Our group needs its own robot for the free-flight experiments: a full-size humanoid assistant for the cabin of a space station. It should push off a wall, coast at 0.3 m/s, park itself, carry packages and hold the crew's hand tools. It never has to stand or balance. It will use what people use, so we want 1,710 mm tall, about 25 kg, 54 joints counting the hands, and at least 500 mm from shoulder to palm. With its arms at its sides it has to pass an 800 mm hatch.

Most of the work happens on the ground, in our cabin mock-up. There it hangs from an overhead carrier by two lines that end in shackles with 7 mm pins, 22 mm wide inside, and it must move its whole body against gravity with 1 kg in each hand. It carries its own 24 V supply, good for an hour. In orbit warm air doesn't rise, and grease floats about. So does a tool that's let go, so a power cut mustn't open the hands. People work right beside it: I want a stop by wire and by radio, and one stuck contact mustn't defeat it. It should see in colour and depth, take a surface's temperature without touching it, and read the RFID tags on stowed goods.

We'd build about three a year in the lab and take them apart often. A broken lead in one of the big joints shouldn't mean pulling the whole joint out. Cost matters, but not above everything: think of a middle-priced research machine. How it's made and where you buy things is up to you.

**Design reasoning**

## Hanging on the ground is the hard case

Nothing has weight in orbit, so the mock-up sizes the joints. A tool sits 67 mm below the wrist. At 1 kg it asks 9.81 × 0.353 = 3.5 N m of the elbow and 9.81 × 0.591 = 5.8 N m of the shoulder. With the limbs' own weight I estimate 5.6 N m at elbow and arm twist, 11 at a shoulder, 14 at a hip and 25 at the waist roll.

Push-off sets speed, not torque. With thigh 390 and shin 470 mm and the knee at 90°, the leg opens by 390 × 470 / 611 = 300 mm per radian. At 90°/s the hips leave at 0.47 m/s. Even if the legs, a third of the mass, counted as still, the robot would coast at 0.31 m/s.

## Where the 54 joints go

Six in each arm, four in each leg, two each in waist and neck, and fifteen in each hand.

- **Legs.** Six joints each would suit walking. That means four more drives, whose reducers and motors alone weigh 487 g each, or 1.9 kg. With no balance to keep, hip roll, hip pitch, knee and ankle are enough.
- **Waist.** Roll and yaw, not roll and pitch: the hips already pitch from -30 to 100°, but no leg joint turns about the vertical.

## One module for the twelve strong joints

| Option for waist, shoulders, hips, knees | Continuous torque | Result |
|---|---|---|
| One bus servo, 340 g | 7 N m | overloaded at shoulder and hip |
| Two bus servos side by side, 680 g | 14 N m | no margin at the hip, no way through for leads |
| Hollow strain-wave module, 66 × 59 mm | 16 N m, 30 peak | chosen |

The motor's air gap is 30 mm across and 8 long. At an assumed 16 kPa of shear it gives 0.18 N m; times 120, at 78% efficiency, that is 17 N m. The waist's stack is 12 long and gives 25. The reducer's crossed roller bearing carries the link without a second support, if its maker allows the 2 × 14 = 28 N m with which two raised legs tilt the waist's.

Only the two waist drives have brakes. 0.25 N m × 120 = 30 N m holds their rated 25. Driven backwards at 78%, though, it slips only at 38, above the reducer's 37 peak, so with this reducer the brake must be weaker.

## Bought servos for the light joints

A 7 N m servo drives arm twist, elbow and ankle; a small one, 1.2 N m rated, drives forearm twist, wrist and neck. Servos shouldn't carry a limb's bending load, so each twist joint has a spindle in its own bearing. The arm's has two, 17 mm between centres: a shoulder peak of 30 N m puts 1.8 kN on each.

## Fifteen joints, six motors

Fifteen actuators, each 10 mm wide, would need 150 mm side by side. The palm is 77 wide at the knuckles, and 28 thick against the actuator's 20, so there is no second layer. Instead one linear actuator pushes each finger's first segment, and crossed steel links curl the rest. The thumb has an actuator and a swing motor. The actuators' lead screws lock themselves, so the fingers hold without power.

## Carrying the lower body

Pelvis and legs hang from the waist roll drive, which is bolted to a 10 mm aluminium plate between the chest's side walls. Nylon is about 40 times less stiff and would need some 34 mm; there are 10 between the drive's flange and the bulkhead.

An 8 mm plate joins hip to knee. Beside its windows 24 mm of width is left, so the hip roll's 30 N m gives 30,000 / (24 × 8² / 6) = 117 MPa, under half of 6061's yield.

The shoulder pitch drives sit on the chest's printed nylon walls, thickened from 6 to 10 mm behind them. I estimate 2° of tilt there at peak torque, and 3° in the printed yokes that carry the shoulder roll drives. This saves metal brackets, but can move a tool by 591 × tan 5° = 52 mm. It stays open: brackets, or the buyer's leave.

## Leads through turning joints

Loops outside the big joints would snag on the crew. Four loose 1.5 mm cores run through the 7 mm tubes of eleven modules instead. Shoulder pitch turns through 230°, so they twist by 115° each way. They are threaded once the joint is closed, plugged in at the driver board and held by a rubber grip. Servo joints keep short free loops, and three more pass behind the waist roll, to the waist's drives and to each leg. These can snag too, and still need a cover.

## What each piece is made of

At three a year no mould or die pays.

| Pieces | Material | Process and what it asks |
|---|---|---|
| Shells, frames, pelvis, palms, finger segments | PA12 | powder printed; 3 mm shell walls, pin and dowel holes opened afterwards |
| Visor | smoked resin | resin printed, polished; a hole for the thermometer |
| Drive housings, front plates, cable tubes, spindles, sleeves, neck post, waist housing and cap | aluminium 7075-T6 | turned, then drilled; fits on shared axes |
| Suspension lugs | aluminium 7075-T6 | milled |
| Rotor shafts | stainless 303 | turned |
| Hip yokes | aluminium 6061-T6 | milled from angle |
| Waist, thigh and knee plates | aluminium 6061-T6 | laser-cut, then drilled and reamed |
| Finger links | stainless 304, 1.5 mm | laser-cut, eyes reamed to 2.03 |
| Belly plate, battery bar | aluminium 5052-H32 | laser-cut |
| Soles | EPDM, 3 mm | laser-cut, bonded |

The circuit boards are FR4. Reducers, motors, servos, bearings, battery, computer and sensors are bought.

## Supply, stop and heat

A six-cell, 200 Wh battery feeds six fused branches. Two relays in series feed the drives, so one welded contact still leaves a break. Two stop buttons, on the chest's front and back, drop them by wire, the computer by radio. With one on the back only, someone in front would have just the radio. Each button has two contacts, one for each relay, since a single one that stuck would hold both. A 60 mm fan moves air through the chest. A lip seal in each module is there to keep the grease in.

## Building it and getting back in

The chest frame comes first, with waist plate, hanging lugs and waist roll drive. Pelvis, legs, arms, neck and head follow, then the electrics and the covers. The chest cover's stop button is plugged in from behind, before the back cover goes on. Shells are screwed on and come off without disturbing a joint. A lead can then be unplugged and drawn out with its module in place.

## Check against the brief

| Target | Verdict |
|---|---|
| 1,710 mm tall, 54 joints | met |
| About 25 kg | missed: estimated 26.3 kg, and over 27 with brakes in the limbs and the larger waist roll drive. Will that do for the buyer? |
| 500 mm shoulder to palm | met: 591 to the tool |
| 800 mm hatch | met: about 630 over the wrists' lead loops |
| Coast at 0.3 m/s | to be tested; 0.31 on paper |
| Park, carry packages, hold tools | to be tested: stopping takes only ½ × 26.3 × 0.3² = 1.2 J, but grasps of rails, packages and tools have to be worked out, with a stronger thumb swing |
| Move with 1 kg in each hand | missed at the waist roll, which needs all of its 25 N m, and more with brakes in the legs; it must get a larger reducer, motor and brake, which add weight and need more room in the waist housing. The other joints are to be tested |
| Hang from 7 mm pins | fit met: 8 mm eyes in lugs 20 mm wide; creep of the printed walls under their four M4 screws has to be worked out |
| One hour on 24 V | to be tested: about 160 W is left for the drives, less 40 W for the limb modules' brakes and what the arm servos' draw; six cells also fall to some 18 V, where every 24 V part must still work |
| Grip without power | fingers met; the thumb's swing gearing to be tested |
| Stop by wire and radio, despite one stuck contact | by wire met: either relay alone cuts the drives, and each button has a contact for each relay; by radio not shown: the computer needs an output for each relay |
| Grease kept in | to be tested |
| Cooling where warm air doesn't rise | to be tested: the fan serves only the chest, and a brake heats each limb module with 4 W more |
| Colour, depth, temperature, RFID | sensors fitted; depth through the smoked visor to be tested |
| Lead changed with the joint in place | met at the strain-wave joints: 3.6 mm of loose cores in a 7 mm tube |
| Taken apart often | to be tested: the limb shells' screws form their threads in nylon |
| Middle price | not costed; twelve reducers will dominate |

Weak spots, all still open:

- The limbs have no brakes, so on the ground a raised limb sinks slowly after a stop. It can trap someone, so safe work right beside it is missed: the ten limb modules need the waist's brake in that weaker form (67 g, 4 W, 6 mm of length), elbow and arm twist a servo with one, and the links and shells room for them.
- The thumb's swing gives 0.6 N m over 81 mm, only 7 N at its tip, less than a 1 kg tool's 9.8: it needs a stronger gearmotor.
- With the waist fully yawed, the pelvis's wings meet the bumpers under the chest's lower corners at little more than 10° of roll, so the two ranges can't be used in full together until wings or bumpers are cut back.

The limb brakes and the larger waist roll drive aren't in the model that follows. Next:

1. Limb brakes: no release without them.
2. Waist roll drive, sized for the braked legs: no release without it either.
3. The buyer's answer on weight: no release before it, since the brief asks for about 25 kg.

design.py (build123d, millimetres) builds the pieces and their assembly, and ends with product, the parts list, where each made piece names the folder of its shop programs. Part 1 of 5:

FILE: design.py
"""Free-floating humanoid for a space station's cabin: 1,710 mm, 26 kg, 54 joints."""
import math
from bisect import bisect
from collections import defaultdict, namedtuple
from functools import cache
from itertools import accumulate

from build123d import *


def polar(radius, angle, centre=(0, 0)):
    return centre[0] + radius * math.cos(math.radians(angle)), centre[1] + radius * math.sin(math.radians(angle))


def circle_of(pcd, count, first=0, centre=(0, 0)):
    return [polar(pcd / 2, first + 360 * k / count, centre) for k in range(count)]


def grid(us, vs):
    return [(u, v) for u in us for v in vs]


def both(value):
    return -value, value


def symmetric(half):
    """A whole outline from its half at u >= 0."""
    return [*half, *((-p[0], *p[1:]) for p in reversed(half) if p[0])]


def flipped(points):
    return [(-p[0], *p[1:]) for p in points]


# ---------------------------------------------------------------- sizes
# Skeleton. +x is the robot's left, and it faces -y
SHOULDER_X, SHOULDER_Z, ARM_SPREAD = 228, 1336, 4
UPPER_ARM, FOREARM, PALM = 238, 286, 115
WAIST_Z, HIP_Z, KNEE_Z, ANKLE_Z, LEG_X = 1073, 945, 555, 85, 109.5
HIP_ROLL_X, NECK_PITCH_Z = 56, 1545
RANGE = {"neck yaw": (-90, 90), "neck pitch": (-35, 35), "waist roll": (-25, 25), "waist yaw": (-45, 45),
         "shoulder pitch": (-60, 170), "shoulder roll": (-10 - ARM_SPREAD, 120 - ARM_SPREAD), "arm twist": (-90, 90), "elbow": (0, 125), "forearm twist": (-90, 90), "wrist": (-60, 60),
         "hip roll": (-10, 40), "hip pitch": (-30, 100), "knee": (0, 120), "ankle": (-45, 45), "thumb swing": (0, 110)}
SPEED = {"neck yaw": 90, "neck pitch": 90, "waist roll": 45, "waist yaw": 45, "shoulder pitch": 60, "shoulder roll": 60, "arm twist": 90, "elbow": 90,
         "forearm twist": 120, "wrist": 120, "hip roll": 60, "hip pitch": 90, "knee": 90, "ankle": 90}

# Skin. Rows: height, x from, x to, y from, y to
WALL, SEAM, LUG_T, BOSS_D, SEAT_T, FORMING_GRIP = 3, 0.5, 4, 9.5, 3, 3.5
HEAD_ROWS = [(1464, -17, 17, -77, -30, 2.4), (1476, -32, 32, -85, -4, 2.4), (1497, -47, 47, -91, 28, 2.5), (1527, -63, 63, -95, 60, 2.6), (1558, -77, 77, -98, 81, 2.6),
             (1590, -85, 85, -99, 92, 2.6), (1620, -87, 87, -99, 96, 2.6), (1652, -84, 84, -95, 92, 2.6), (1678, -74, 74, -85, 81, 2.6), (1696, -60, 60, -70, 65, 2.6),
             (1706, -42, 42, -50, 44, 2.4), (1710, -16, 16, -22, 16, 2.2)]
TORSO_ROWS = [(1106, -124, 124, -66, 76, 5), (1160, -131, 131, -73, 82, 5), (1215, -142, 142, -80, 86, 5), (1260, -149, 149, -83, 88, 5), (1310, -152, 152, -84, 88, 5),
              (1360, -152, 152, -83, 85, 5), (1383, -151, 151, -79, 80, 5), (1397, -146, 146, -70, 71, 5), (1405, -137, 137, -59, 60, 5), (1407, -126, 126, -47, 48, 5)]
BREAST_ROWS = [(1238, -30, 30, -76, -20, 5), (1256, -74, 74, -85, -20, 5), (1284, -106, 106, -90, -20, 6), (1320, -126, 126, -91, -20, 7), (1358, -126, 126, -88, -20, 7), (1388, -112, 112, -72, -20, 7)]
UPPER_ARM_ROWS = [(-262, -36, 36, -27, 31, 3.4), (-230, -38, 38, -30, 36, 3.2), (-190, -43, 43, -35, 46, 3), (-140, -46, 46, -41, 57, 2.8), (-90, -44, 44, -42, 58, 2.8), (-49, -40, 40, -41, 53, 2.8)]
FOREARM_ROWS = [(-448, -36, 36, -35, 40, 2.4), (-425, -39, 39, -37, 44, 2.5), (-390, -43, 43, -39, 47, 2.5), (-338, -47, 47, -38, 50, 2.5), (-300, -41, 41, -28, 43, 2.7), (-273, -32, 32, -24, 33, 3.2)]
CUFF_ROWS = [(-546, -21, 21, -29, 29, 4.5), (-524, -24, 24, -29, 29, 4), (-490, -29, 29, -31, 33, 3), (-449.5, -35, 35, -35, 39, 2.4)]
THIGH_ROWS = [(562, 70, 166, -50, 50, 3.2), (610, 66, 168, -54, 55, 3), (675, 51, 170, -60, 62, 2.8), (755, 38, 171, -64, 69, 2.7), (815, 25, 170, -66, 72, 2.7),
              (875, 14, 167, -66, 73, 2.7), (945, 14, 161, -64, 70, 2.7), (1020, 14, 153, -59, 62, 2.7)]
SHIN_ROWS = [(109, 67, 152, -40, 38, 3), (170, 67, 152, -41, 41, 2.8), (240, 66, 153, -43, 48, 2.7), (330, 64, 155, -46, 60, 2.6), (420, 62, 157, -49, 66, 2.6), (490, 63, 156, -49, 62, 2.7), (540, 64, 155, -48, 56, 2.8)]

# Strain-wave drive: z is its axis, z = 0 its output face, and its socket looks along +x
DRIVE_D, DRIVE_L, BRAKE_L, RATIO = 66, 59, 10, 120
LIMB_TORQUE, WAIST_TORQUE = (16, 30), (25, 37)  # rated and peak. Shut in and uncooled, the limbs' motor gives 16.9 N m for long, and the waist's 25.3
OUTPUT_PCD, BACK_PCD, RING_PCD = 32, 58, 56
REDUCER_D, REDUCER_FACE, REDUCER_BACK, REDUCER_PILOT, FLANGE_D = 62, -4, -24, 48, 42
CAM_D, CAM_FLAT, CAM_FRONT, CAM_BACK = 14, 6.5, -15, -21
HOUSING_FACE, SPIGOT_L = -26.5, 1.5
STATOR_D, ROTOR_D, ROTOR_BORE, STACK_FRONT, STACK_BACK, WINDING = 50, 30, 18, -31, -39, 2.5
LONG_STACK = 4  # the waist's motors and their housings are so much longer, toward the reducer
ROTOR_BEARING, LIP_D, WEB_FRONT, WEB_BACK, SPRING_GAP = (15, 24, 5), 21, -42, -48.5, 0.6
CHAMBER_D, LEDGE_D, BOARD_SEAT, BOARD_T, COVER_T = 48, 36, -51.5, 1.6, 2
BOARD_PCD, BOARD_ANGLES, DRIVER_D, DRIVER_HOLE = 41, (90, 270), 47, 11
SCALE_D, SCALE_T, SCALE_GAP = 30, 1.2, 1.3  # the encoders' discs; each stands off the board by its sensor's 0.9 and 0.4 of air
SENSOR_R = 11.2  # between the discs' two tracks
SHAFT_BORE, SHAFT_END, TUBE_D, TUBE_BORE, TUBE_END = 11, BOARD_SEAT + SCALE_GAP, 10, 7, -56.5
SCALE_SEAT, SHIM_D, SHIM_T = 9, 10.5, 0.7  # the output's disc stops on a shim at the tube's shoulder; the shim is picked after measuring from the shoulder down to the sensor
SEAL_W = 3  # of the lip seal between wave generator and cable tube
PILOT_D, PILOT_H, PILOT_DEPTH, RIM_H = 16, 3, 4, 2
CABLE_WAY, PLUG_HOLE, PLUG_HOLE_AT = 26, 32, 15  # in the link behind a drive: for the lead's grip, and for its plug
NOTCH_W, SOCKET_Y, SOCKET_X = 32, 6, 30  # the mouth of the socket that feeds the drive
ONWARD_AT, LOOP_Z = (20.5, 7.5), -77  # the onward lead's latching Micro-Fit 3.0 plug, 17.6 high, and the crown of its loop from there into the grip
CORE_D, CORE_PCD, CORE_SLACK_PCD, GRIP_D, GRIP_L = 1.5, 3, 5, 8, 5  # that lead's four loose cores, and the rubber insert that grips each of them
OUTPUT_DOWEL, DOWEL, REAMED_TIGHT = (3, 8, 3.5), (4, 10, 5), -0.02  # across, long, standing out; the holes that they are pressed into, over the size
OUTPUT_DOWEL_HOLE, DOWEL_HOLE = 3.03, 4.03  # reamed, in the links
LIMITER_D = 7  # steel sleeves in printed links, on which the flange screws are tightened
LEAD_AT, LEAD_HOLE, BRAKE_D, BRAKE_PCD = (-19.5, 0), 6, 46, 39
BEARING_BOSS, BRAKE_SEAT, BRAKE_T, BRAKE_SINK = 28, -25.5, 8.5, 4  # the brake lies round the front bearing's boss, and its screws' heads are sunk in it
BRAKE_LEAD_ANGLE, BRAKE_GROOVE_R, BRAKE_PADS_R = 240, 25, 20.5  # the brake's lead passes outside the stator in a groove, and through the web to its pads
LEAD_IN, SLIP, BOND, TIGHT, PUSH = 0.3, 0.04, 0.025, 0.05, 0.2  # chamfer at a mouth; play of a pilot and of a bonded seat; interference; play in a printed pocket
FLANGE_HEAD = 9.4  # ISO 7380-2 M4, which spreads its load on the printed links

# Screws. Metric: pitch, clearance hole, head across, head high. Thread-forming: pilot hole, clearance hole, head across, head high
METRIC = {2: (0.4, 2.4, 3.8, 2), 2.5: (0.45, 2.9, 4.5, 2.5), 3: (0.5, 3.4, 5.5, 3), 4: (0.7, 4.5, 7, 4)}
FORMING = {2.2: (1.7, 2.6, 4.2, 1.8), 2.9: (2.3, 3.4, 5.5, 2.4)}

# Bus servos: z is the axis, the horn is at +z and the idler at -z, the tail points to -x
Servo = namedtuple("Servo", "name wide tail nose deep face horn boss boss_h pcd screw mounts mount_z bearing rated peak")
MEDIUM = Servo("Medium", 42, 49, 21, 44, 24.6, 26, 8, 2, 22, 2.5, (8, 40), 12, (30, 42, 7), 7, 12)
SMALL = Servo("Small", 28.5, 35.25, 11.25, 34, 19, 20.5, 8, 1.5, 16, 2, (4, 28), 6, (20, 32, 7), 1.2, 3)
CAGE_T, CHEEK_T, HORN_THREAD, SERVO_SOCKET_Y = 4, 4, 4.6, 7
SLEEVE_T, SLEEVE_LIP = 1.5, 1
BEARING_LIFT, SPINDLE_L, SPINDLE_PILOT = 4.5, 13, 8  # from the horn's face to the twist bearing, and to the link that it carries
ARM_SPAN, ARM_SPINDLE_L, ARM_SPINDLE_FLOOR, ARM_SPINDLE_BORE = 24, 35, 6, 27  # the arm hangs in two bearings, this far over both
ARM_FLANGE, ARM_FLANGE_T, ARM_PCD, CIRCLIP = 54, 5, 44, (28.6, 35, 1.5)  # DIN 471 for a shaft of 30
BUSHES, COLLAR_T, FLOATING_HOLE = {2.5: (2.7, 4.5, CHEEK_T, 6.5), 2: (2.2, 3.6, 3, 5.5)}, 0.5, 3.3  # for horn screws in printed links: bore, across, long, collar

# Head
HEAD_SEAM, HEAD_SCREWS = -18, grid(both(64), (1592, 1660))
VISOR_OUTLINE = symmetric([(0, 1551), (67, 1556, 5), (77, 1615, 150), (76, 1651, 14), (0, 1654)])
BEZEL_Z, VISOR_T, FACE_T = (1547, 1658), 2, 5  # the shell frames the visor all round, between brow and chin
FACE_OUTLINE = symmetric([(0, 1486), (28, 1486, 14), (49, 1551), (58, 1610), (58, 1655), (49, 1698, 10), (0, 1698)])
CHIN_RIB, RIB_W, RIB_H = [(14, 1490), (12, 1507)], 3, 2.5
JAW_LINE = [(-110, 1469), (-66, 1469), (-20, 1493, 80), (70, 1538), (120, 1550), (120, 1440), (-110, 1440)]
# Where a cut leaves a skin at a flat angle, its edge is taken back to a land of about 1
VISOR_LAND, VISOR_LAP = [(-63.6, 1560), (-65.6, 1584, 100), (-61, 1610), (-57.2, 1642)], 0.8  # beside the visor, seen from the side
BROW_Z, BROW_LAND = (1680, 1702), symmetric([(0, -66), (26, -66, 45), (46, -49.6, 4), (50.5, -56), (52.5, -70), (0, -70)])  # over the brow, seen from above
PANEL_LAND = symmetric([(0, -60), (24, -60, 40), (40, -46), (60, -46), (60, -20), (0, -20)])  # behind the brow
NAPE_LAND = symmetric([(0, 63.2), (34.5, 63.2, 37), (44, 32), (40, 20), (0, 20)])
EAR, EAR_X, EAR_VENTS = [(-12, 1570, 8), (22, 1570, 16), (44, 1606, 20), (36, 1640, 12), (-12, 1636, 8)], 91, (1592, 1606, 1620)
CAMERA, CAMERA_Z, CAMERA_BACK, CAMERA_SCREWS = (90, 25, 25), 1606, -52, both(22.5)
THERMOMETER_Z, THERMOMETER_D, FACE_SCREWS = 1581, 10, [(-24, 1668), (24, 1668), (0, 1634)]
NECK_D, NECK_BORE, NECK_HORN_Z, NECK_TOP, NECK_FLANGE, NECK_PCD = 28, 21, 1413, 1494, 44, 35
NECK_TOWER, GUIDE_X = 56, 54

# Chest
PITCH_FACE_X, SIDE_T, SIDE_Y = 160, 6, (-56, 60)
PITCH_SEAT_T, PITCH_SEAT_Z, DECK_Y = 10, SHOULDER_Z - 46, (-44, 46)  # behind the shoulder drives the side walls are thicker, from the bulkhead up to the deck
FLOOR_Z, DECK_Z, DECK_T, BULKHEAD, APRON = (1112, 1117), 1396, 6, (-8, -4), (-62, -56)
WAIST_PLATE_T, WAIST_PLATE_TOP, WAIST_PLATE_SCREWS, POST_T = 10, 1214, grid(both(86.5), (1126, 1166, 1206)), 8
WAIST_PLATE_WINDOW = symmetric([(42, 1142, 10), (68, 1166, 10), (68, 1202, 8)])
COVER_BOTTOM, BACK_BOTTOM, FLANK_Y = 1215, 1112, -30
SHOULDER_NOTCH = [(117, 1372, 3), (117, 1328, 4), (160, 1297), (160, 1372)]
COLLAR_LINE, COLLAR_SEAM = [(124, 1371), (106, 1389.5), (70, 1393), (0, 1390)], 1.5
COVER_SCREWS = symmetric([(41, 1379), (109, 1370), (137, 1275), (130, 1236)])
COVER_SEAT, BACK_SCREWS, BACK_SEAT = -48, grid(both(88), (1195, 1290, 1372)), 66
COVER_HOLE = 3.8  # for M3: over 250 mm, printed cover and printed frame differ by up to 0.75
LUG_OUTLINE = [(101, 1372), (113, 1372), (113, 1402, 6), (126, 1411, 4), (140, 1433, 4), (119, 1448, 4), (101, 1416, 6)]
LUG_W, LUG_EYE, LUG_SCREWS = 20, (122, 1432), [(y, 1381) for y in both(5)]
READER, READER_Z, READER_SCREWS = (240, 18, 68), 1178, grid(both(112), (1154, 1202))
BELLY_T, BELLY_OUTLINE = 3, [(0, 1112), (127, 1112, 14), (137, 1180, 6), (121, 1180), (121, 1210, 4), (0, 1210)]
BELLY_SCREWS, APRON_HOLES = symmetric([(74, 1120)]), symmetric([(91, 1103), (113, 1103)])
APRON_OUTLINE = [(0, 1096), (120, 1096, 6), (128, 1116), (128, 1212, 6), (0, 1212)]
BATTERY, COMPUTER, COMPUTER_Z, COMPUTER_SCREWS = (150, 70, 45), (116, 38, 108), 1272, grid(both(37.5), (1234.5, 1309.5))  # VESA 75
POWER_BOARD, POWER_Z, POWER_Y, POWER_HOLES = (148, 112), 1230, 4, grid(both(66), both(51))
FAN, FAN_Z, FAN_SEAT, FAN_HOLES, STOP_AT, SWITCH_AT, CHARGE_AT = (60, 15), 1318, 77, 50, (58, 1336), (58, 1294), (-58, 1336)
FRONT_STOP_Y = -86  # the seat of the second stop button, which is at STOP_AT on the chest's front
BAR_SCREWS, BATTERY_PLAY, BATTERY_PAD = [(x, 1140) for x in both(82)], 0.5, 2

# Waist and pelvis
DISH_D, DISH_FRONT, DISH_FLOOR, DISH_DEEP, DISH_CAP = 135, -97, 5, 25, 43
DISH_SEAT, DISH_BOSS, DISH_BORE = 10, 71, 36  # the drive sits on a boss, which is milled through to the floor under its sockets
DISH_SCREWS, DISH_NUT_Y = symmetric([(38, -36), (42, 28)]), -74.5
CAP_RING, CAP_GROOVE = (33, 1.5), (33.6, 1.3, 3.3)  # the O-ring that holds the cap, squeezed by a fifth; its groove: across, from, to
YAW_FACE_Z, CRADLE_T, CRADLE_SEAT, CRADLE_FRONT, WAIST_CLEAR = 985, 16, 8, -40, 140
CRADLE_PLAN = [(62, CRADLE_FRONT, 6), (62, -28, 6), (34, -4, 20), (32, 30, 28)]  # inside the circle that the thighs' shells sweep
HORN_OUTLINE = [(22, 1000), (52, 1000), (56, 1012), (66, 1034, 1), (64, 1046), (64, 1088, 20), (48, 1114, 4), (30, 1114, 4), (30, 1046), (22, 1035)]
WING_OUTLINE = [(0, 981), (113, 981, 3), (116, 1043, 9), (93, 1043, 14), (68, 1012, 20), (68, 1001), (0, 1001)]
WING_Y = (54, 64)  # behind the hips, so that the thighs pass in front
BLOCK_OUTLINE, BLOCK_Y = [(96, 1063, 3), (116, 1063, 3), (120, 1095), (92, 1095)], (-36, -10)
PELVIS_W, BAND_W, PELVIS_BAND, PLATE_T = 192, 220, 966, 6
PELVIS_FRONT, PELVIS_BACK, BAND_SIDE, KEEL_W, PELVIS_WALL, COLLAR_D, COLLAR_TOP = -62, -38, -52, 40, 10, 76, 955
COLLAR_RAMP, COLLAR_BLEND = (-16, 16), 20  # from and to, fore and aft, the cup's rim climbs to the top of the keel; the radius at both ends
HIP_ROLL_FACE_Y, PELVIS_SCREWS = 38, [(x, -47) for x in both(15.5)]

# Arms, from the crossing of the shoulder's axes
ROLL_FACE_Y, DRUM_D, DRUM_X, HOOD_CLEAR = -30, 92, (154, 174), 104
YOKE_T, YOKE_SEAT = 16, 10  # the yoke's arm behind the roll drive, and what is left of it under the screws' heads
CAP_OUTLINE, CAP_FRONT, CAP_FLOOR = [(-38, -47), (41, -47), (45, 49, 46), (-38, 49, 33)], -43, (-47, -36)
CAP_ARC, CAP_SLOT = (-2, 2), (38.5, 15, 85, 4.5)  # the arc slot: its centre; radius, from and to, width
ARM_SLOT, FOREARM_SLOT, SLOT_W, ELBOW_ARCH = (-86, -147), (-338, -379), 23, (60, -174)
FOREARM_SLIT = (0, -301), (0, -309), 5
UPPER_ARM_SCREWS, FOREARM_SCREWS = [(42, -62), (-26, -168), (32, -182)], [(-20, -310), (34, -310), (37, -352)]
FOREARM_POST, FOREARM_POST_X = (14, -426), 29  # here each shell half has a screw of its own, so that the twisting lead has a free way
HOOD_LID, HOOD_LID_T, HOOD_LID_SCREWS = 48, 2, [(x, -41.5) for x in both(8)]
FOREARM_SEAM, TONGUE_W, TONGUE_TOP, ARM_SPINE = -449.5, 36, 30, (15, -14, 18)

# Legs
THIGH_SEAM, SHIN_SEAM_Z, THIGH_SPINE, SHIN_SPINE, SPINE_WALL, JOINT_CLEAR = 94, 240, (92, 19), 18, 4, 42
THIGH_PLATE_T, KNEE_PLATE_T, PLATE_SCREWS = 8, 6, grid(both(14.5), (680, 785, 890))
EDGE_BREAK = 0.3  # milled on the thigh's plate, which is too long to tumble
KNEE_BOLTS, KNEE_DOWELS, KNEE_PLATE_L, KNEE_NUT_SINK = grid(both(10), (-54, -102)), [(0, -48), (0, -108)], 115, 1.5  # from the knee's axis
THIGH_SCREWS = [(-44, 872), (50, 868), (-37, 615), (33, 645)]
SHIN_SCREWS, ANKLE_SCREWS = [(-38, 405), (-34, 285), (50, 430), (40, 285)], [(31, 220), (28, 162)]
THIGH_TOP = [(0, 889), (52, 884, 120), (118, 915, 90), (143, 985, 150), (143, 1040), (0, 1040)]
THIGH_BACK = [(18, 1040), (44, 985, 80), (52, 915, 60), (62, 858, 20), (100, 846), (100, 1040)]  # room for the hip roll drive
THIGH_SCOOP = [(-54, 894), (-32, 870, 30), (70, 870), (70, 894)]  # room for the pelvis
THIGH_VENTS = [[(44, 859), (44, 835), (110, 795), (110, 818)], [(48, 797), (48, 774), (104, 747), (104, 770)], [(56, 741), (56, 717), (99, 701), (99, 724)], [(64, 684), (70, 662), (86, 660), (90, 681)]]
THIGH_WINDOW, KNEE_CHEEK = ((-10, 802), (-6, 698), 24), [(148, 580), (172, 580), (172, 560), (165, 563, 2)]  # in the inner side; the point over the knee's outer side
# Behind the knee, the inner edge of each shell is taken back to a land of about 1
THIGH_LAND, THIGH_LAND_Y = [(76, 644), (89, 663, 30), (136, 663, 36), (150, 646)], (42, 70)
SHIN_LAND, SHIN_LAND_Y = [(LEG_X + u, *rest) for u, *rest in symmetric([(19, 438.6, 28), (29, 455)])], (50, 70)
VENT_ANGLE, SHIN_VENTS, PRINT_SLANT = 40, (402, 340, 282), 41
FOOT_PLAN, FOOT_ROUND, FOOT_RIBS = [(55, -172, 46), (53, -80, 300), (41, 0, 300), (40, 78, 36)], 10, (-120, -70, -26, 26)
FOOT_SIDE, SOLE_T = [(-180, 0), (90, 0), (90, 62), (40, 70, 100), (-34, 73, 100), (-110, 57, 300), (-180, 50)], 3

# Hand, from the wrist's axis: the palm looks to -x. A finger bends about y, and its links lie in a slot in its middle
PHALANX, FINGER_T, FINGER_W, TONGUE_T, LINK_T, LINK_SLOT = (45, 28, 22), 15, 16, 10, 1.5, 2.1
PIN_D, PIN_TIGHT, PIN_FREE, LINK_EYE = 2, 1.95, 2.05, 2.03  # short pins are pressed into one piece and run in the other
SHAFT_HOLE, SHAFT_WAY = 2.02, 2.3  # for the shafts that the fingers share: reamed in two walls of the palm, and free in the middle one, which no drill reaches
SPRING_PIN, SPRING_Y, SPRING_D, SPRING_WIRE, SPRING_NECK, HOOK_SLIT = (4, -5), -3.2, 3.5, 0.45, 4, 0.8  # the return spring in the second phalanx
ANCHOR, CRANK, DRIVE_CRANK, PUSH_LINK = (-4, 4), (4, 4), (5.5, 5.5), 14
ACTUATOR, ROD_D, ROD_OUT, ROD_IN, ACTUATOR_X, ROD_SIDE = (20, 10, 34), 4, 5, 17, 6.5, 6.5  # its motor lies beside its screw, which is ROD_SIDE from one face
FINGER_X, FINGER_YS, PALM_X, PALM_TOP, PALM_LID = -4, (-21, -2, 17, 36), (-14, 14), -25, 9.5
PALM_OUTLINE = [(-48, -25, 5), (24, -25, 6), (46, -40, 14), (46, -106, 3), (-31, -106, 3), (-31, -54), (-48, -54, 2)]
THUMB_Y, THUMB_MOTOR, THUMB_HUB, THUMB_KNUCKLE, THUMB_LEAN = -39, (12, -52, -27), (-69, -55), (52, -108), 35
HAND_BOARD, HAND_BOARD_AT, HAND_HOLES = (58, 23), (-7.5, 1, -40), [(-26, 0), (26, 0)]
LID_SCREWS = [(-11.5, -64), (26.5, -64), (-11.5, -86), (26.5, -86)]
THUMB_SHAFT, THUMB_FLATS, THUMB_MOTOR_ROOM = 5, 3, 0.3  # the last lies under the motor, so that the back of the hand seats on the palm
PAD_L, THUMB_WAY, PLUG_WAY, BUS_WAY = 9, (-20, -47), 6.5, (12, -39.5, -27.5)
TUNNEL_AT, TUNNEL_D = (-1.2, 4.3), 3  # the touch pad's lead runs inside each phalanx
TURN_R, TURN_HUB, TURN_ROOM, TURN_DEEP = 2.3, 3.8, 7.8, 1.4  # and makes one loose turn round each joint's hub, under the cheek, which opens to a radius of 3.1 as the joint bends


# ---------------------------------------------------------------- sketches and features
# A sketch across "x" is drawn in (y, z), one across "y" in (x, z), one across "z" in (x, y).
AXES = {"x": Vector(1, 0, 0), "y": Vector(0, 1, 0), "z": Vector(0, 0, 1)}
X, Y, Z = AXES.values()
ORIGIN = [(0, 0)]


def discs(d, spots=ORIGIN):
    return [Face(Wire.make_circle(d / 2, Plane((u, v, 0)))) for u, v in spots]


def corners(points):
    """For each corner (u, v) or (u, v, radius) of a closed outline: where its arc starts, its middle and its end."""
    out = []
    for before, point, after in zip([points[-1], *points], points, [*points[1:], points[0]]):
        at = Vector(*point[:2])
        a, b = ((Vector(*p[:2]) - at).normalized() for p in (before, after))
        radius, half = (point[2] if len(point) > 2 else 0), math.acos(max(-1, min(1, a.dot(b)))) / 2
        reach = radius / math.tan(half)
        out.append((at + a * reach, at + (a + b).normalized() * (radius / math.sin(half) - radius), at + b * reach) if radius else (at, None, at))
    return out


def outline(points):
    edges, bends = [], corners(points)
    for (start, middle, end), following in zip(bends, [*bends[1:], bends[0]]):
        if middle is not None:
            edges.append(Edge.make_three_point_arc(start, middle, end))
        if (following[0] - end).length > 1e-6:
            edges.append(Edge.make_line(end, following[0]))
    face = Face(Wire(edges))
    return [face if face.normal_at().Z > 0 else -face]


def rect(u0, u1, v0, v1, radius=0):
    return outline([(u0, v0, radius), (u1, v0, radius), (u1, v1, radius), (u0, v1, radius)])


def slot(a, b, width):
    side = Vector(a[1] - b[1], b[0] - a[0]).normalized() * width / 2
    along = Vector(side.Y, -side.X)
    a, b = Vector(*a) - along, Vector(*b) + along
    return outline([(p.X, p.Y, width / 2) for p in (a - side, b - side, b + side, a + side)])


def across(axis, at):
    return {"x": Plane.YZ.offset(at), "y": Plane.XZ.offset(-at), "z": Plane.XY.offset(at)}[axis]


def point(axis, at, spot):
    return across(axis, at).from_local_coords(spot)


def prisms(axis, start, end, shapes):
    return [Solid.extrude(across(axis, start) * shape, AXES[axis] * (end - start)) for shape in shapes]


def pad(axis, start, end, shapes, mode=Mode.ADD):
    """Sketch and extrude."""
    with BuildSketch(across(axis, start)) as sketch:
        add(shapes)
    extrude(sketch.sketch, amount=abs(end - start), dir=AXES[axis] * math.copysign(1, end - start), mode=mode)


def pocket(axis, start, end, shapes):
    pad(axis, start, end, shapes, Mode.SUBTRACT)


def holes(axis, start, end, d, spots=ORIGIN):
    pocket(axis, start, end, discs(d, spots))


def bevelled(profile):
    """A turned profile (diameter, z) or (diameter, z, chamfer) as corners (radius, z)."""
    at, out = [Vector(p[0] / 2, p[1]) for p in profile], []
    for k, p in enumerate(profile):
        ends = [at[k] + (at[j % len(at)] - at[k]).normalized() * p[2] for j in (k - 1, k + 1)] if len(p) > 2 else [at[k]]
        out += [(end.X, end.Y) for end in ends]
    return out


def turned(profile, mode=Mode.ADD):
    """Sketch and revolve about z."""
    with BuildSketch(Plane.XZ) as sketch:
        add(outline(bevelled(profile)))
    revolve(sketch.sketch, Axis.Z, mode=mode)


def ring(bore, d, z0, z1):
    return [(bore, z0), (d, z0), (d, z1), (bore, z1)]


def mouths(axis, at, way, d, spots=ORIGIN, size=0.6):
    """Lead-in chamfers on holes of diameter d that go from the face at `at` the given way along the axis."""
    add([Solid.make_cone(d / 2 + size, d / 2, size, Plane(point(axis, at, s), z_dir=AXES[axis] * way)) for s in spots], mode=Mode.SUBTRACT)


def lead_in(axis, start, end, middle, half, at, way, size=0.8):
    """Chamfers both jaws of a gap that is twice `half` wide and goes from the height `at` the given way."""
    pocket(axis, start, end, outline([(middle + u, v) for u, v in symmetric([(half + size, at), (half - size, at + 2 * way * size)])]))


def tapped(axis, face, depth, d, spots):
    """Blind tapped holes: the thread goes `depth` along the axis, and the tap drill three pitches further."""
    way, pitch = math.copysign(1, depth), METRIC[d][0]
    holes(axis, face, face + depth, d, spots)
    holes(axis, face, face + depth + way * 3 * pitch, d - pitch, spots)


def threads(axis, face, depth, d, spots, male=False):
    return [{"male": male, "d": d, "pitch": METRIC[d][0], "from": tuple(point(axis, face, s)), "to": tuple(point(axis, face + depth, s))} for s in spots]


def other_hand(piece):
    with BuildPart() as part:
        add(mirror(piece, Plane.YZ, mode=Mode.PRIVATE))
    return part.part


# ---------------------------------------------------------------- lofted bodies
def section(z, x0, x1, y0, y1, n, seam):
    """A rounded outline at height z, as two splines that meet at its sides (seam 0) or at its front and back (seam 90)."""
    middle, edges = Vector((x0 + x1) / 2, (y0 + y1) / 2, z), []
    full = lambda v: math.copysign(abs(round(v, 12)) ** (2 / n), v)
    for first in (seam, seam + 180):
        fine = [middle + Vector(full(c) * (x1 - x0) / 2, full(s) * (y1 - y0) / 2) for c, s in (polar(1, first + k * 0.45) for k in range(401))]
        run = [0, *accumulate((b - a).length for a, b in zip(fine, fine[1:]))]
        spots = [(bisect(run, s := run[-1] * k / 14) - 1, s) for k in range(1, 14)]
        points = [fine[0], *(fine[i] + (fine[i + 1] - fine[i]) * ((s - run[i]) / (run[i + 1] - run[i])) for i, s in spots), fine[-1]]
        edges.append(Edge.make_spline(points, [Vector(*polar(run[-1] / 14, first + turn)) for turn in (90, 270)], parameters=list(range(15)), scale=False))
    return Wire(edges)


def even(rows):
    """Rows at even steps, on curves that pass through the given ones and never overshoot them."""
    steps = [math.hypot(b[0] - a[0], max(abs(v - u) for u, v in zip(a[1:5], b[1:5]))) for a, b in zip(rows, rows[1:])]
    rates = [[(v - u) / h for u, v in zip(a, b)] for a, b, h in zip(rows, rows[1:], steps)]
    slopes = [rates[0], *([2 * p * q / (p + q) if p * q > 0 else 0 for p, q in zip(a, b)] for a, b in zip(rates, rates[1:])), rates[-1]]
    out, count = [], 2 * len(rows) + 2
    for i in range(count):
        s, k = i * sum(steps) / (count - 1), 0
        while k < len(steps) - 1 and s > steps[k]:
            s, k = s - steps[k], k + 1
        t, h = s / steps[k], steps[k]
        out.append([(1 + 2 * t) * (1 - t) ** 2 * a + t * (1 - t) ** 2 * h * p + t * t * (3 - 2 * t) * b + t * t * (t - 1) * h * q for a, b, p, q in zip(rows[k], rows[k + 1], slopes[k], slopes[k + 1])])
    return out


def body(rows, wall=0.0, seam=0, closed=False):
    """A smooth solid through the rows. With a wall it is the room inside, which runs out at the bottom, and at the top unless that is closed."""
    rows, inward = even(rows), (1, -1, 1, -1)
    if wall:
        inner = []
        for k, row in enumerate(rows):
            a, b = rows[max(k - 1, 0)], rows[min(k + 1, len(rows) - 1)]
            leans = [(b[i] - a[i]) * way / (b[0] - a[0]) for i, way in enumerate(inward, 1)]
            drop = wall * math.sin(math.atan(sum(leans) / 4))
            inner.append([row[0] - drop, *(row[i] + way * (wall * math.hypot(1, lean) - lean * drop) for i, (way, lean) in enumerate(zip(inward, leans), 1)), row[5]])
        inner[0][0] = rows[0][0] - 1
        inner[-1][0] = rows[-1][0] + (-wall if closed else 1)
        rows = inner
    return Solid.make_loft([section(*row, seam) for row in rows])


def room(rows, bosses, wall=WALL, **shape):
    """The hollow of a shell, with its bosses left standing."""
    with BuildPart() as part:
        add(body(rows, wall, **shape))
        add(bosses, mode=Mode.SUBTRACT)
    return part.part


def clamp_bosses(axis, seam, spots):
    """Columns from both halves of a shell to the lugs of its frame."""
    return [column for way in (-1, 1) for column in prisms(axis, seam + way * LUG_T / 2, seam + way * 200, discs(BOSS_D, spots))]


def clamp_holes(axis, seam, spots, head=-1):
    """A thread-forming screw goes through the half on the `head` side and the lug into the other half."""
    pilot, clear, head_d, _ = FORMING[2.9]
    seat = seam + head * (LUG_T / 2 + SEAT_T)
    add([*prisms(axis, seat, seam + head * 200, discs(head_d + 0.9, spots)), *prisms(axis, seam, seat, discs(clear, spots)), *prisms(axis, seam, seam - head * 13, discs(pilot, spots))], mode=Mode.SUBTRACT)


def lugs(seam, spots, roots):
    """Tabs of a limb's frame, which its shell halves clamp."""
    pad("x", seam - LUG_T / 2, seam + LUG_T / 2, [face for y, z in spots for face in slot((y, z), (roots[y > 0], z), BOSS_D + 0.5)])
    holes("x", seam - LUG_T / 2, seam + LUG_T / 2, FORMING[2.9][1], spots)


def half(shell, axis, seam, way, z0=-2000, z1=2000):
    with BuildPart() as part:
        add(shell)
        pad(axis, seam + way * SEAM / 2, seam + way * 400, rect(-400, 400, z0, z1), Mode.INTERSECT)
    return part.part


# ---------------------------------------------------------------- standard parts
def make_cap_screw(d, length):
    """ISO 4762."""
    _, _, head, high = METRIC[d]
    with BuildPart() as part:
        turned([(0, -length), (d, -length, 0.12 * d), (d, 0), (head, 0), (head, high, 0.09 * d), (0, high)])
        pocket("z", high, 0.45 * high, outline(circle_of(0.9 * d, 6)))
    return part.part


def make_flange_screw(length):
    """ISO 7380-2 M4."""
    with BuildPart() as part:
        turned([(0, -length), (4, -length, 0.5), (4, 0), (FLANGE_HEAD, 0), (FLANGE_HEAD, 0.8), (7, 0.8), (5.6, 1.7), (3.4, 2.2), (0, 2.2)])
        pocket("z", 2.2, 0.7, outline(circle_of(2.9, 6)))
    return part.part


def make_washer_screw(length):
    """ISO 4762 M2.5 with a captive washer."""
    _, _, head, high = METRIC[2.5]
    with BuildPart() as part:
        turned([(0, 0.5 - length), (2.5, 0.5 - length, 0.3), (2.5, 0), (6, 0), (6, 0.5), (head, 0.5), (head, high + 0.5, 0.2), (0, high + 0.5)])
        pocket("z", high + 0.5, 1.6, outline(circle_of(2.25, 6)))
    return part.part


def make_collar_bush(screw):
    """z = 0 is the underside of its collar."""
    bore, d, long, collar = BUSHES[screw]
    with BuildPart() as part:
        turned([(bore, -long), (d, -long, 0.2), (d, 0), (collar, 0), (collar, COLLAR_T), (bore, COLLAR_T)])
    return part.part


def make_sunk_screw(d, length):
    """ISO 10642."""
    with BuildPart() as part:
        turned([(0, -length), (d, -length, 0.1 * d), (d, -0.62 * d), (2.24 * d, 0), (0, 0)])
        pocket("z", 0, -0.44 * d, outline(circle_of(0.72 * d, 6)))
    return part.part


def make_forming_screw(d, length):
    _, _, head, high = FORMING[d]
    with BuildPart() as part:
        turned([(0, -length), (0.2 * d, -length), (d, 0.8 * d - length), (d, 0), (head, 0), (head, 0.55 * high), (0.65 * head, high), (0, high)])
        pocket("z", high, 0.5 * high, rect(*both(0.45 * d), *both(0.1 * d)) + rect(*both(0.1 * d), *both(0.45 * d)))
    return part.part


def make_pin(length, d=PIN_D):
    """A hinge pin's knurl isn't drawn"""
    with BuildPart() as part:
        turned([(0, 0), (d, 0, 0.1 * d), (d, length, 0.1 * d), (0, length)])
    return part.part


def make_ring(bore, d, high):
    with BuildPart() as part:
        turned(ring(bore, d, 0, high))
    return part.part


def make_circlip():
    bore, d, thick = CIRCLIP
    with BuildPart() as part:
        turned(ring(bore, d, 0, thick))
        pocket("z", 0, thick, rect(0, d, -1.5, 1.5))
    return part.part


def make_lock_nut():
    """ISO 10511 M4."""
    with BuildPart() as part:
        turned([(4, 0), (8.1, 0, 0.45), (8.1, 3.4, 0.45), (6.8, 3.4), (6.8, 5, 0.6), (4, 5)])
        pad("z", 0, 5, outline(circle_of(8.08, 6)), Mode.INTERSECT)
    return part.part


def make_insert(d, length):
    with BuildPart() as part:
        turned(ring(d, d + 1, -length, 0))
    return part.part


def make_inner_ring(size):
    bore, d, wide = size
    return make_ring(bore, bore + 0.32 * (d - bore), wide)


def make_outer_ring(size):
    """With its balls and seals."""
    bore, d, wide = size
    inner, land = bore + 0.32 * (d - bore) + 0.04, d - 0.32 * (d - bore)
    with BuildPart() as part:
        turned([(inner, 0.3), (land, 0.3), (land, 0), (d, 0), (d, wide), (land, wide), (land, wide - 0.3), (inner, wide - 0.3)])
    return part.part


# ---------------------------------------------------------------- strain-wave drive
OUTPUT_SPOTS, BACK_SPOTS, RING_SPOTS = circle_of(OUTPUT_PCD, 6, 30), circle_of(BACK_PCD, 4, 45), circle_of(RING_PCD, 4, 45)
BOARD_SPOTS, BRAKE_SPOTS = [polar(BOARD_PCD / 2, a) for a in BOARD_ANGLES], circle_of(BRAKE_PCD, 2, 90)
JOURNAL, BEARING_D, BEARING_W = ROTOR_BEARING
FRONT_BEARING_BACK, REAR_BEARING_BACK = REDUCER_BACK - BEARING_W, WEB_FRONT - BEARING_W
RING_THREAD, BACK_THREAD = -8.5, 8
BACK_DOWELS, DOWEL_DEPTH = circle_of(BACK_PCD, 2, 90), 6
BRAKE_GROOVE, BRAKE_PADS, BRAKE_GROOVE_END = polar(BRAKE_GROOVE_R, BRAKE_LEAD_ANGLE), polar(BRAKE_PADS_R, BRAKE_LEAD_ANGLE), WEB_BACK + 1
OUTPUT_SCALE_Z = BOARD_SEAT - BOARD_T - SCALE_GAP
BRAKE_CUP, TUBE_MOUTH = BRAKE_L - LONG_STACK, 12


def housing_profile(longer):
    face = HOUSING_FACE + longer
    return [(STATOR_D + SLIP, face, 0.5), (DRIVE_D, face, 0.5), (DRIVE_D, -DRIVE_L, 0.5), (CHAMBER_D, -DRIVE_L, 0.5),
            (CHAMBER_D, BOARD_SEAT), (LEDGE_D, BOARD_SEAT, LEAD_IN), (LEDGE_D, WEB_BACK), (LIP_D, WEB_BACK), (LIP_D, REAR_BEARING_BACK - SPRING_GAP),
            (BEARING_D + BOND, REAR_BEARING_BACK - SPRING_GAP), (BEARING_D + BOND, WEB_FRONT, LEAD_IN), (CHAMBER_D, WEB_FRONT), (CHAMBER_D, STACK_BACK), (STATOR_D + SLIP, STACK_BACK)]


def plate_profile(extra):
    """The plate between reducer and motor. With `extra` it is a cup that holds the brake."""
    face = HOUSING_FACE - extra
    back = [(BRAKE_D + 1, face - SPIGOT_L, LEAD_IN), (BRAKE_D + 1, FRONT_BEARING_BACK)] if extra else [(BEARING_BOSS, face - SPIGOT_L), (BEARING_BOSS, FRONT_BEARING_BACK)]
    return [(LIP_D, REDUCER_BACK + 2, LEAD_IN), (REDUCER_PILOT - SLIP / 2, REDUCER_BACK + 2, 0.5), (REDUCER_PILOT - SLIP / 2, REDUCER_BACK), (DRIVE_D, REDUCER_BACK, 0.5), (DRIVE_D, face, 0.5),
            (STATOR_D, face), (STATOR_D, face - SPIGOT_L, LEAD_IN), *back, (BEARING_D + BOND, FRONT_BEARING_BACK, LEAD_IN), (BEARING_D + BOND, REDUCER_BACK), (LIP_D, REDUCER_BACK)]


def shaft_profile(extra):
    cam, journal, seat, collar, shoulder = CAM_D - BOND, JOURNAL - BOND, ROTOR_BORE - SLIP, ROTOR_BORE + 2, JOURNAL + 2.4
    rotor = STACK_FRONT - BRAKE_CUP * bool(extra)
    brake = [(seat, FRONT_BEARING_BACK - 1.8), (seat, rotor + 1)] if extra else []
    return [(SHAFT_BORE, CAM_FRONT), (cam, CAM_FRONT, LEAD_IN), (cam, CAM_BACK), (journal, CAM_BACK, 0.2), (journal, FRONT_BEARING_BACK), (shoulder, FRONT_BEARING_BACK),
            (shoulder, FRONT_BEARING_BACK - 1), *brake, (collar, rotor + 1), (collar, rotor), (seat, rotor), (seat, WEB_FRONT - extra, LEAD_IN),
            (journal, WEB_FRONT - extra), (journal, SHAFT_END - extra, LEAD_IN), (SHAFT_BORE, SHAFT_END - extra)]


def tube_profile(extra):
    shoulder = OUTPUT_SCALE_Z + SHIM_T - extra
    return [(TUBE_MOUTH, PILOT_H, 0.5), (PILOT_D + TIGHT, PILOT_H, 0.5), (PILOT_D + TIGHT, -PILOT_DEPTH, LEAD_IN), (TUBE_D, -PILOT_DEPTH), (TUBE_D, shoulder),
            (SCALE_SEAT, shoulder), (SCALE_SEAT, TUBE_END - extra, 0.2), (TUBE_BORE, TUBE_END - extra, LEAD_IN), (TUBE_BORE, -2.5), (TUBE_MOUTH, 0)]


def make_drive_housing(longer=0):
    with BuildPart() as part:
        turned(housing_profile(longer))
        tapped("z", HOUSING_FACE + longer, RING_THREAD, 3, RING_SPOTS)
        tapped("z", -DRIVE_L, BACK_THREAD, 4, BACK_SPOTS)
        holes("z", BOARD_SEAT, WEB_FRONT, 2, BOARD_SPOTS)
        holes("z", BOARD_SEAT, WEB_FRONT, LEAD_HOLE, [LEAD_AT, BRAKE_PADS])
        holes("z", HOUSING_FACE + longer, BRAKE_GROOVE_END, LEAD_HOLE, [BRAKE_GROOVE])
        holes("z", -DRIVE_L, DOWEL_DEPTH - DRIVE_L, DOWEL[0] + REAMED_TIGHT, BACK_DOWELS)
        holes("z", -DRIVE_L, DOWEL_DEPTH + 1 - DRIVE_L, DOWEL[0] - 0.15, BACK_DOWELS)
        pocket("z", -DRIVE_L, WEB_BACK, rect(0, DRIVE_D, *both(NOTCH_W / 2)))
    return part.part


def make_long_drive_housing():
    return make_drive_housing(LONG_STACK)


def make_front_plate(extra=0):
    with BuildPart() as part:
        turned(plate_profile(extra))
        holes("z", REDUCER_BACK, HOUSING_FACE - extra, METRIC[3][1], RING_SPOTS)
        if extra:
            turned(ring(BEARING_BOSS, BRAKE_D + 1, FRONT_BEARING_BACK, BRAKE_SEAT), Mode.SUBTRACT)
            holes("z", BRAKE_SEAT, REDUCER_BACK + 2, 2, BRAKE_SPOTS)
            holes("z", BRAKE_SEAT, HOUSING_FACE - extra - SPIGOT_L, LEAD_HOLE, [BRAKE_GROOVE])
    return part.part


def make_brake_plate():
    return make_front_plate(BRAKE_CUP)


def make_rotor_shaft(extra=0):
    with BuildPart() as part:
        turned(shaft_profile(extra))
        pocket("z", CAM_FRONT, CAM_BACK, rect(CAM_FLAT, CAM_D, *both(CAM_D)))
    return part.part


def make_brake_shaft():
    return make_rotor_shaft(BRAKE_L)


def make_cable_tube(extra=0):
    with BuildPart() as part:
        turned(tube_profile(extra))
    return part.part


def make_long_cable_tube():
    return make_cable_tube(BRAKE_L)


def make_drive_cover():
    """Its boss holds the grip of the onward lead, so that no twist reaches the plug."""
    inside, end, boss = COVER_T - DRIVE_L, -DRIVE_L - GRIP_L, GRIP_D + 6
    with BuildPart() as part:
        turned([(GRIP_D, end, 0.5), (boss, end, 0.5), (boss, -DRIVE_L), (CHAMBER_D - 0.5, -DRIVE_L), (CHAMBER_D - 0.5, inside, LEAD_IN), (TUBE_D + 1, inside), (TUBE_D + 1, inside - 1),
                (GRIP_D - 2, inside - 1), (GRIP_D - 2, -DRIVE_L), (GRIP_D, -DRIVE_L)])
        pad("z", inside, BOARD_SEAT - BOARD_T, discs(6, BOARD_SPOTS))
        holes("z", -DRIVE_L, BOARD_SEAT, METRIC[2][1], BOARD_SPOTS)
        holes("z", -DRIVE_L, inside + 0.2, 4.2, BOARD_SPOTS)
        pocket("z", -DRIVE_L, inside, rect(SCALE_D / 2, CHAMBER_D, *both(NOTCH_W / 2 - 1), 2))  # for both sockets
    return part.part


def make_lead_grip():
    """As it sits: squeezed from 8.8 across, which closes its slit holes on the cores."""
    with BuildPart() as part:
        turned([(0, 0), (GRIP_D + 0.1, 0, 0.4), (GRIP_D + 0.1, -GRIP_L), (0, -GRIP_L)])
        holes("z", 0, -GRIP_L, CORE_D, circle_of(CORE_PCD, 4, 45))
    return part.part


def make_driver_board():
    with BuildPart() as part:
        pad("z", 0, BOARD_T, discs(DRIVER_D) + rect(0, SOCKET_X, *both(NOTCH_W / 2 - 1), 1))
        fillet([e for e in part.edges().filter_by(Axis.Z) if 0 < e.center().X < DRIVER_D / 2 - 2], 1.5)
        holes("z", 0, BOARD_T, DRIVER_HOLE)
        holes("z", 0, BOARD_T, 2.2, BOARD_SPOTS)
    return part.part


def make_scale(bore, hub, high):
    """An encoder's disc: two tracks of poles 1.28 wide, on a steel carrier with a hub. Such a field is down to 0.2% at the other shaft's sensor. z = 0 is its face."""
    with BuildPart() as part:
        turned([(bore, 0), (SCALE_D, 0), (SCALE_D, SCALE_T), (hub, SCALE_T), (hub, high, 0.2), (bore, high)])
    return part.part


def make_tube_seal():
    with BuildPart() as part:
        turned([(TUBE_D + 1.6, 0), (CAM_D, 0, LEAD_IN), (CAM_D, SEAL_W), (TUBE_D + 1, SEAL_W), (TUBE_D - 0.06, SEAL_W - 0.8)])
    return part.part


def make_reducer_case():
    """Circular spline and the outer ring of the crossed roller bearing."""
    with BuildPart() as part:
        turned([(FLANGE_D, -1), (REDUCER_PILOT, -1), (REDUCER_PILOT, REDUCER_FACE), (REDUCER_D, REDUCER_FACE, 0.4), (REDUCER_D, REDUCER_BACK), (REDUCER_PILOT, REDUCER_BACK),
                (REDUCER_PILOT, REDUCER_BACK + 2), (FLANGE_D, REDUCER_BACK + 2), (FLANGE_D, -10), (FLANGE_D + 6, -7), (FLANGE_D, -4)])
        holes("z", REDUCER_FACE, REDUCER_BACK, METRIC[3][1], RING_SPOTS)
    return part.part

def make_reducer_output():
    """Output flange with the crossed rollers and the flexspline."""
    d = FLANGE_D - 0.1
    with BuildPart() as part:
        turned([(PILOT_D, 0), (d, 0, 0.4), (d, -4.05), (d + 5.9, -7), (d, -9.95), (d, CAM_BACK - 0.5), (d - 1.2, CAM_BACK - 0.5), (d - 1.2, CAM_FRONT + SEAL_W + 0.5), (TUBE_D + 1, CAM_FRONT + SEAL_W + 0.5), (TUBE_D + 1, -PILOT_DEPTH), (PILOT_D, -PILOT_DEPTH)])
        holes("z", 0, -9, 4, OUTPUT_SPOTS)
        holes("z", 0, OUTPUT_DOWEL[2] - OUTPUT_DOWEL[1], OUTPUT_DOWEL[0] + REAMED_TIGHT, [polar(OUTPUT_PCD / 2, 0)])
    return part.part


def make_wave_generator():
    """Its hub drives the cam through an Oldham coupling, and seats the tube's seal. The reducer's three parts are drawn round, without coupling and teeth"""
    with BuildPart() as part:
        turned(ring(0, FLANGE_D - 1.4, CAM_BACK, CAM_FRONT))
        with BuildSketch(across("z", CAM_BACK)):
            add(discs(CAM_D))
            add(rect(CAM_FLAT, CAM_D, *both(CAM_D)), mode=Mode.SUBTRACT)
        extrude(amount=CAM_FRONT - CAM_BACK, mode=Mode.SUBTRACT)
        turned(ring(CAM_D, CAM_D + 4, CAM_FRONT, CAM_FRONT + SEAL_W))
    return part.part


def make_stator(longer=0):
    bore, head, front = ROTOR_D + 1, STATOR_D - 3, STACK_FRONT + longer
    with BuildPart() as part:
        turned([(bore, front + WINDING), (head, front + WINDING, 1), (head, front), (STATOR_D, front), (STATOR_D, STACK_BACK), (head, STACK_BACK), (head, STACK_BACK - WINDING, 1), (bore, STACK_BACK - WINDING)])
    return part.part


def make_rotor(longer=0):
    return make_ring(ROTOR_BORE, ROTOR_D, STACK_FRONT + longer - STACK_BACK)


BRAKE_BACK = BRAKE_SEAT - BRAKE_T
BRAKE_DISC = BRAKE_BACK + 1.5, BRAKE_BACK + 3


def make_brake_body():
    with BuildPart() as part:
        turned(ring(BEARING_BOSS + 0.4, BRAKE_D, BRAKE_BACK, BRAKE_SEAT))
        turned(ring(0, 34.2, BRAKE_DISC[0] - 0.1, BRAKE_DISC[1] + 0.1), Mode.SUBTRACT)
        holes("z", BRAKE_BACK, BRAKE_SEAT, METRIC[2][1], BRAKE_SPOTS)
        holes("z", BRAKE_BACK, BRAKE_BACK + BRAKE_SINK, 4.2, BRAKE_SPOTS)
    return part.part


def make_brake_disc():
    with BuildPart() as part:
        turned(ring(ROTOR_BORE, 25.8, STACK_FRONT + 1 - BRAKE_CUP, BRAKE_DISC[1]))
        turned(ring(ROTOR_BORE, 34, *BRAKE_DISC))
    return part.part


# ---------------------------------------------------------------- bus servos and their seats
def horn_spots(servo, count=4, centre=(0, 0)):
    return circle_of(servo.pcd, count, 45, centre)


def mount_spots(servo):
    return grid([-m for m in servo.mounts], both(servo.mount_z))


def make_servo_case(servo):
    back = servo.deep / 2
    with BuildPart() as part:
        nose = servo.nose - 0.1 if servo is MEDIUM else 3
        pad("z", -back, back, outline([(-servo.tail, -servo.wide / 2, 3), (servo.nose, -servo.wide / 2, nose), (servo.nose, servo.wide / 2, nose), (-servo.tail, servo.wide / 2, 3)]))
        holes("z", -back, back, servo.boss + 0.1)
        for way in (-1, 1):
            holes("z", way * back, way * (servo.face - HORN_THREAD - 0.5), servo.horn + 0.2)
            holes("y", way * servo.wide / 2, way * (servo.wide / 2 - 5), 2.5, mount_spots(servo))
            pocket("z", -back, 7 - back, rect(-servo.tail, 5 - servo.tail, way * SERVO_SOCKET_Y - 4, way * SERVO_SOCKET_Y + 4))
    return part.part


def make_servo_horn(servo):
    """Horn, output shaft and idler."""
    inside, tip = servo.face - HORN_THREAD - 0.4, servo.face + servo.boss_h
    side = [(servo.boss, inside), (servo.horn, inside), (servo.horn, servo.face, LEAD_IN), (servo.boss, servo.face), (servo.boss, tip, LEAD_IN), (0, tip)]
    with BuildPart() as part:
        turned([*((d, -z, *rest) for d, z, *rest in reversed(side)), *side])
        for way in (-1, 1):
            holes("z", way * servo.face, way * inside, servo.screw, circle_of(servo.pcd, 4, 45))
    return part.part


def spindle_seat(servo):
    """The end of a twist spindle that sits on the horn and in the bearing."""
    bore, _, wide = servo.bearing
    return [(0, servo.boss_h + 0.5), (servo.boss + SLIP, servo.boss_h + 0.5), (servo.boss + SLIP, 0, LEAD_IN), (bore - BOND, 0, 0.5), (bore - BOND, BEARING_LIFT + wide), (bore + 3, BEARING_LIFT + wide)]


ARM_SPOTS, ARM_DOWELS, ARM_SEAT = circle_of(ARM_PCD, 4, 45), circle_of(ARM_PCD, 2), MEDIUM.bearing[0] - BOND
FOREARM_SPINDLE = [*spindle_seat(SMALL), (SMALL.bearing[0] + 3, SPINDLE_L, LEAD_IN), (SPINDLE_PILOT, SPINDLE_L), (SPINDLE_PILOT, SPINDLE_L + 2, 0.5), (0, SPINDLE_L + 2)]
ARM_SPINDLE = [*spindle_seat(MEDIUM)[:4], (ARM_SEAT, BEARING_LIFT + ARM_SPAN), (MEDIUM.bearing[0] + 3, BEARING_LIFT + ARM_SPAN), (MEDIUM.bearing[0] + 3, ARM_SPINDLE_L - ARM_FLANGE_T),
               (ARM_FLANGE, ARM_SPINDLE_L - ARM_FLANGE_T, LEAD_IN), (ARM_FLANGE, ARM_SPINDLE_L, LEAD_IN), (ARM_SPINDLE_BORE, ARM_SPINDLE_L, 0.5), (ARM_SPINDLE_BORE, ARM_SPINDLE_FLOOR), (0, ARM_SPINDLE_FLOOR)]
CIRCLIP_GROOVE = BEARING_LIFT - CIRCLIP[2] - 0.1, BEARING_LIFT


def make_arm_spindle():
    """A cup with a flange. The horn's screws bear on its floor."""
    with BuildPart() as part:
        turned(ARM_SPINDLE)
        turned(ring(CIRCLIP[0], ARM_FLANGE, *CIRCLIP_GROOVE), Mode.SUBTRACT)
        holes("z", 0, ARM_SPINDLE_FLOOR, METRIC[MEDIUM.screw][1], horn_spots(MEDIUM))
        holes("z", ARM_SPINDLE_L, ARM_SPINDLE_L - ARM_FLANGE_T, 4, ARM_SPOTS)
        holes("z", ARM_SPINDLE_L, ARM_SPINDLE_L - ARM_FLANGE_T, DOWEL[0] + REAMED_TIGHT, ARM_DOWELS)
    return part.part


def make_forearm_spindle():
    with BuildPart() as part:
        turned(FOREARM_SPINDLE)
        holes("z", 0, SPINDLE_L, METRIC[SMALL.screw][1], horn_spots(SMALL))
    return part.part


def sleeve_ends(servo):
    return (BEARING_LIFT, BEARING_LIFT + ARM_SPAN) if servo is MEDIUM else (BEARING_LIFT - SLEEVE_LIP, BEARING_LIFT + servo.bearing[2])


def sleeve_profile(servo):
    """The metal seat of a twist joint's bearings in their printed cage. The arm's has its shoulder between two of them."""
    (_, seat, wide), (floor, top) = servo.bearing, sleeve_ends(servo)
    outer = seat + 2 * SLEEVE_T
    lower = [(seat - 3, floor + wide), (seat + BOND, floor + wide), (seat + BOND, floor, LEAD_IN)] if servo is MEDIUM else [(seat - 3, floor, 0.2)]
    return [*lower, (outer, floor, LEAD_IN), (outer, top, 0.2), (seat + BOND, top, LEAD_IN), (seat + BOND, top - wide), (seat - 3, top - wide)]


def make_sleeve(servo):
    with BuildPart() as part:
        turned(sleeve_profile(servo))
    return part.part


def make_medium_bearing_sleeve():
    return make_sleeve(MEDIUM)


def make_small_bearing_sleeve():
    return make_sleeve(SMALL)


def cage_spots(servo, horn_z, way):
    """Two of the four holes on each side of an upright servo whose tail points to +y."""
    middle = horn_z - way * servo.face
    return [(servo.mounts[0], middle - way * servo.mount_z), (servo.mounts[1], middle + way * servo.mount_z)]


def twist_cage(servo, horn_z, way):
    """Two walls that hold an upright servo, and a ring for the bearing's sleeve over its horn. The floor lies so low that the horn drops out of the spindle and the servo slides out."""
    level, seat, (ledge, top) = lambda h: horn_z + way * h, servo.bearing[1], sleeve_ends(servo)
    inner, outer, floor, bore = (servo.wide + PUSH) / 2, servo.wide / 2 + CAGE_T, -2 * (servo.face + servo.boss_h) - 0.6, seat + 2 * SLEEVE_T + 0.2
    pad("z", level(floor - CAGE_T), level(ledge + 5 * (servo is MEDIUM)), rect(-outer, outer, -servo.horn / 2 - 2, servo.mounts[1] + 4, 1))
    pad("z", level(servo.boss_h + 0.4), level(top), discs(bore + (12 if servo is MEDIUM else 6)))
    pocket("z", level(floor), level(servo.boss_h + 0.4), rect(-inner, inner, -servo.wide, servo.tail + 5))
    pocket("z", level(floor - CAGE_T), level(floor), rect(-inner + 1, inner - 1, servo.tail - 16, servo.tail + 5, 2))
    holes("z", level(0), level(ledge), seat - 1)
    holes("z", level(ledge), level(top + 2), bore)
    mouths("z", level(top), -way, bore)
    holes("x", -outer, outer, FLOATING_HOLE, cage_spots(servo, horn_z, way))
    return level(floor - CAGE_T)


def fork_gap(servo):
    return both(servo.face + PUSH / 2)


def fork_seats(servo, axis, middle, centre, opening):
    """In both cheeks of a fork: the way in for the horn's boss, which then pilots it, and the holes for the screws or their bushes."""
    end, mouth = ((centre[0] + opening[0] * far, centre[1] + opening[1] * far) for far in (40, servo.horn / 2 + 5))
    hole = BUSHES[servo.screw][1] + 0.1 if servo is MEDIUM else METRIC[servo.screw][1]
    for way in (-1, 1):
        pocket(axis, middle + way * servo.face, middle + way * (servo.face + servo.boss_h + 0.2), slot(centre, end, servo.boss + 0.2) + slot(mouth, end, servo.boss + 5))
        holes(axis, middle + way * servo.face, middle + way * (servo.face + CHEEK_T), hole, horn_spots(servo, 4, centre))


def output_holes(axis, face, thick, centre, clock, printed=True):
    """The seat of a link on a drive's flange, whose dowel stands at the angle `clock`. A printed link takes a steel sleeve for each screw."""
    holes(axis, face, face + thick, PILOT_D + (0.2 if printed else 0.1), [centre])
    holes(axis, face, face + thick, LIMITER_D + 0.1 if printed else METRIC[4][1], circle_of(OUTPUT_PCD, 6, clock + 30, centre))
    holes(axis, face, face + thick, OUTPUT_DOWEL_HOLE, [polar(OUTPUT_PCD / 2, clock, centre)])
    if printed:
        mouths(axis, face, math.copysign(1, thick), PILOT_D + 0.2, [centre])


def back_holes(axis, face, thick, centre, notch):
    """The seat of a drive's housing on a link, with two dowels and room for the plug and the grip of its onward lead. Its socket looks along the angle `notch`."""
    holes(axis, face, face + thick, CABLE_WAY, [centre])
    holes(axis, face, face + thick, PLUG_HOLE, [polar(PLUG_HOLE_AT, notch, centre)])
    holes(axis, face, face + thick, METRIC[4][1], circle_of(BACK_PCD, 4, 45, centre))
    holes(axis, face, face + thick, DOWEL_HOLE, circle_of(BACK_PCD, 2, notch + 90, centre))


def back_pilot(axis, face, way, centre, notch):
    """A low rim round the housing's seat. It is open where the socket is."""
    with BuildSketch(across(axis, face)) as sketch:
        add(discs(DRIVE_D + 5, [centre]))
        add(discs(DRIVE_D + 0.5, [centre]), mode=Mode.SUBTRACT)
        add(slot(centre, polar(DRIVE_D, notch, centre), NOTCH_W), mode=Mode.SUBTRACT)
    extrude(sketch.sketch, amount=RIM_H, dir=AXES[axis] * way)


# ---------------------------------------------------------------- head and neck
HEAD_PLATE = (HEAD_SEAM - LUG_T / 2, HEAD_SEAM + LUG_T / 2)
NECK_SPOTS, BRACKET_T = circle_of(NECK_PCD, 4, 45), 4
BRACKET_SPOTS = [(x, NECK_PITCH_Z - m) for x, m in zip(both(SMALL.mount_z), SMALL.mounts)]
NECK_BASE_SCREWS = grid(both(37), both(15))
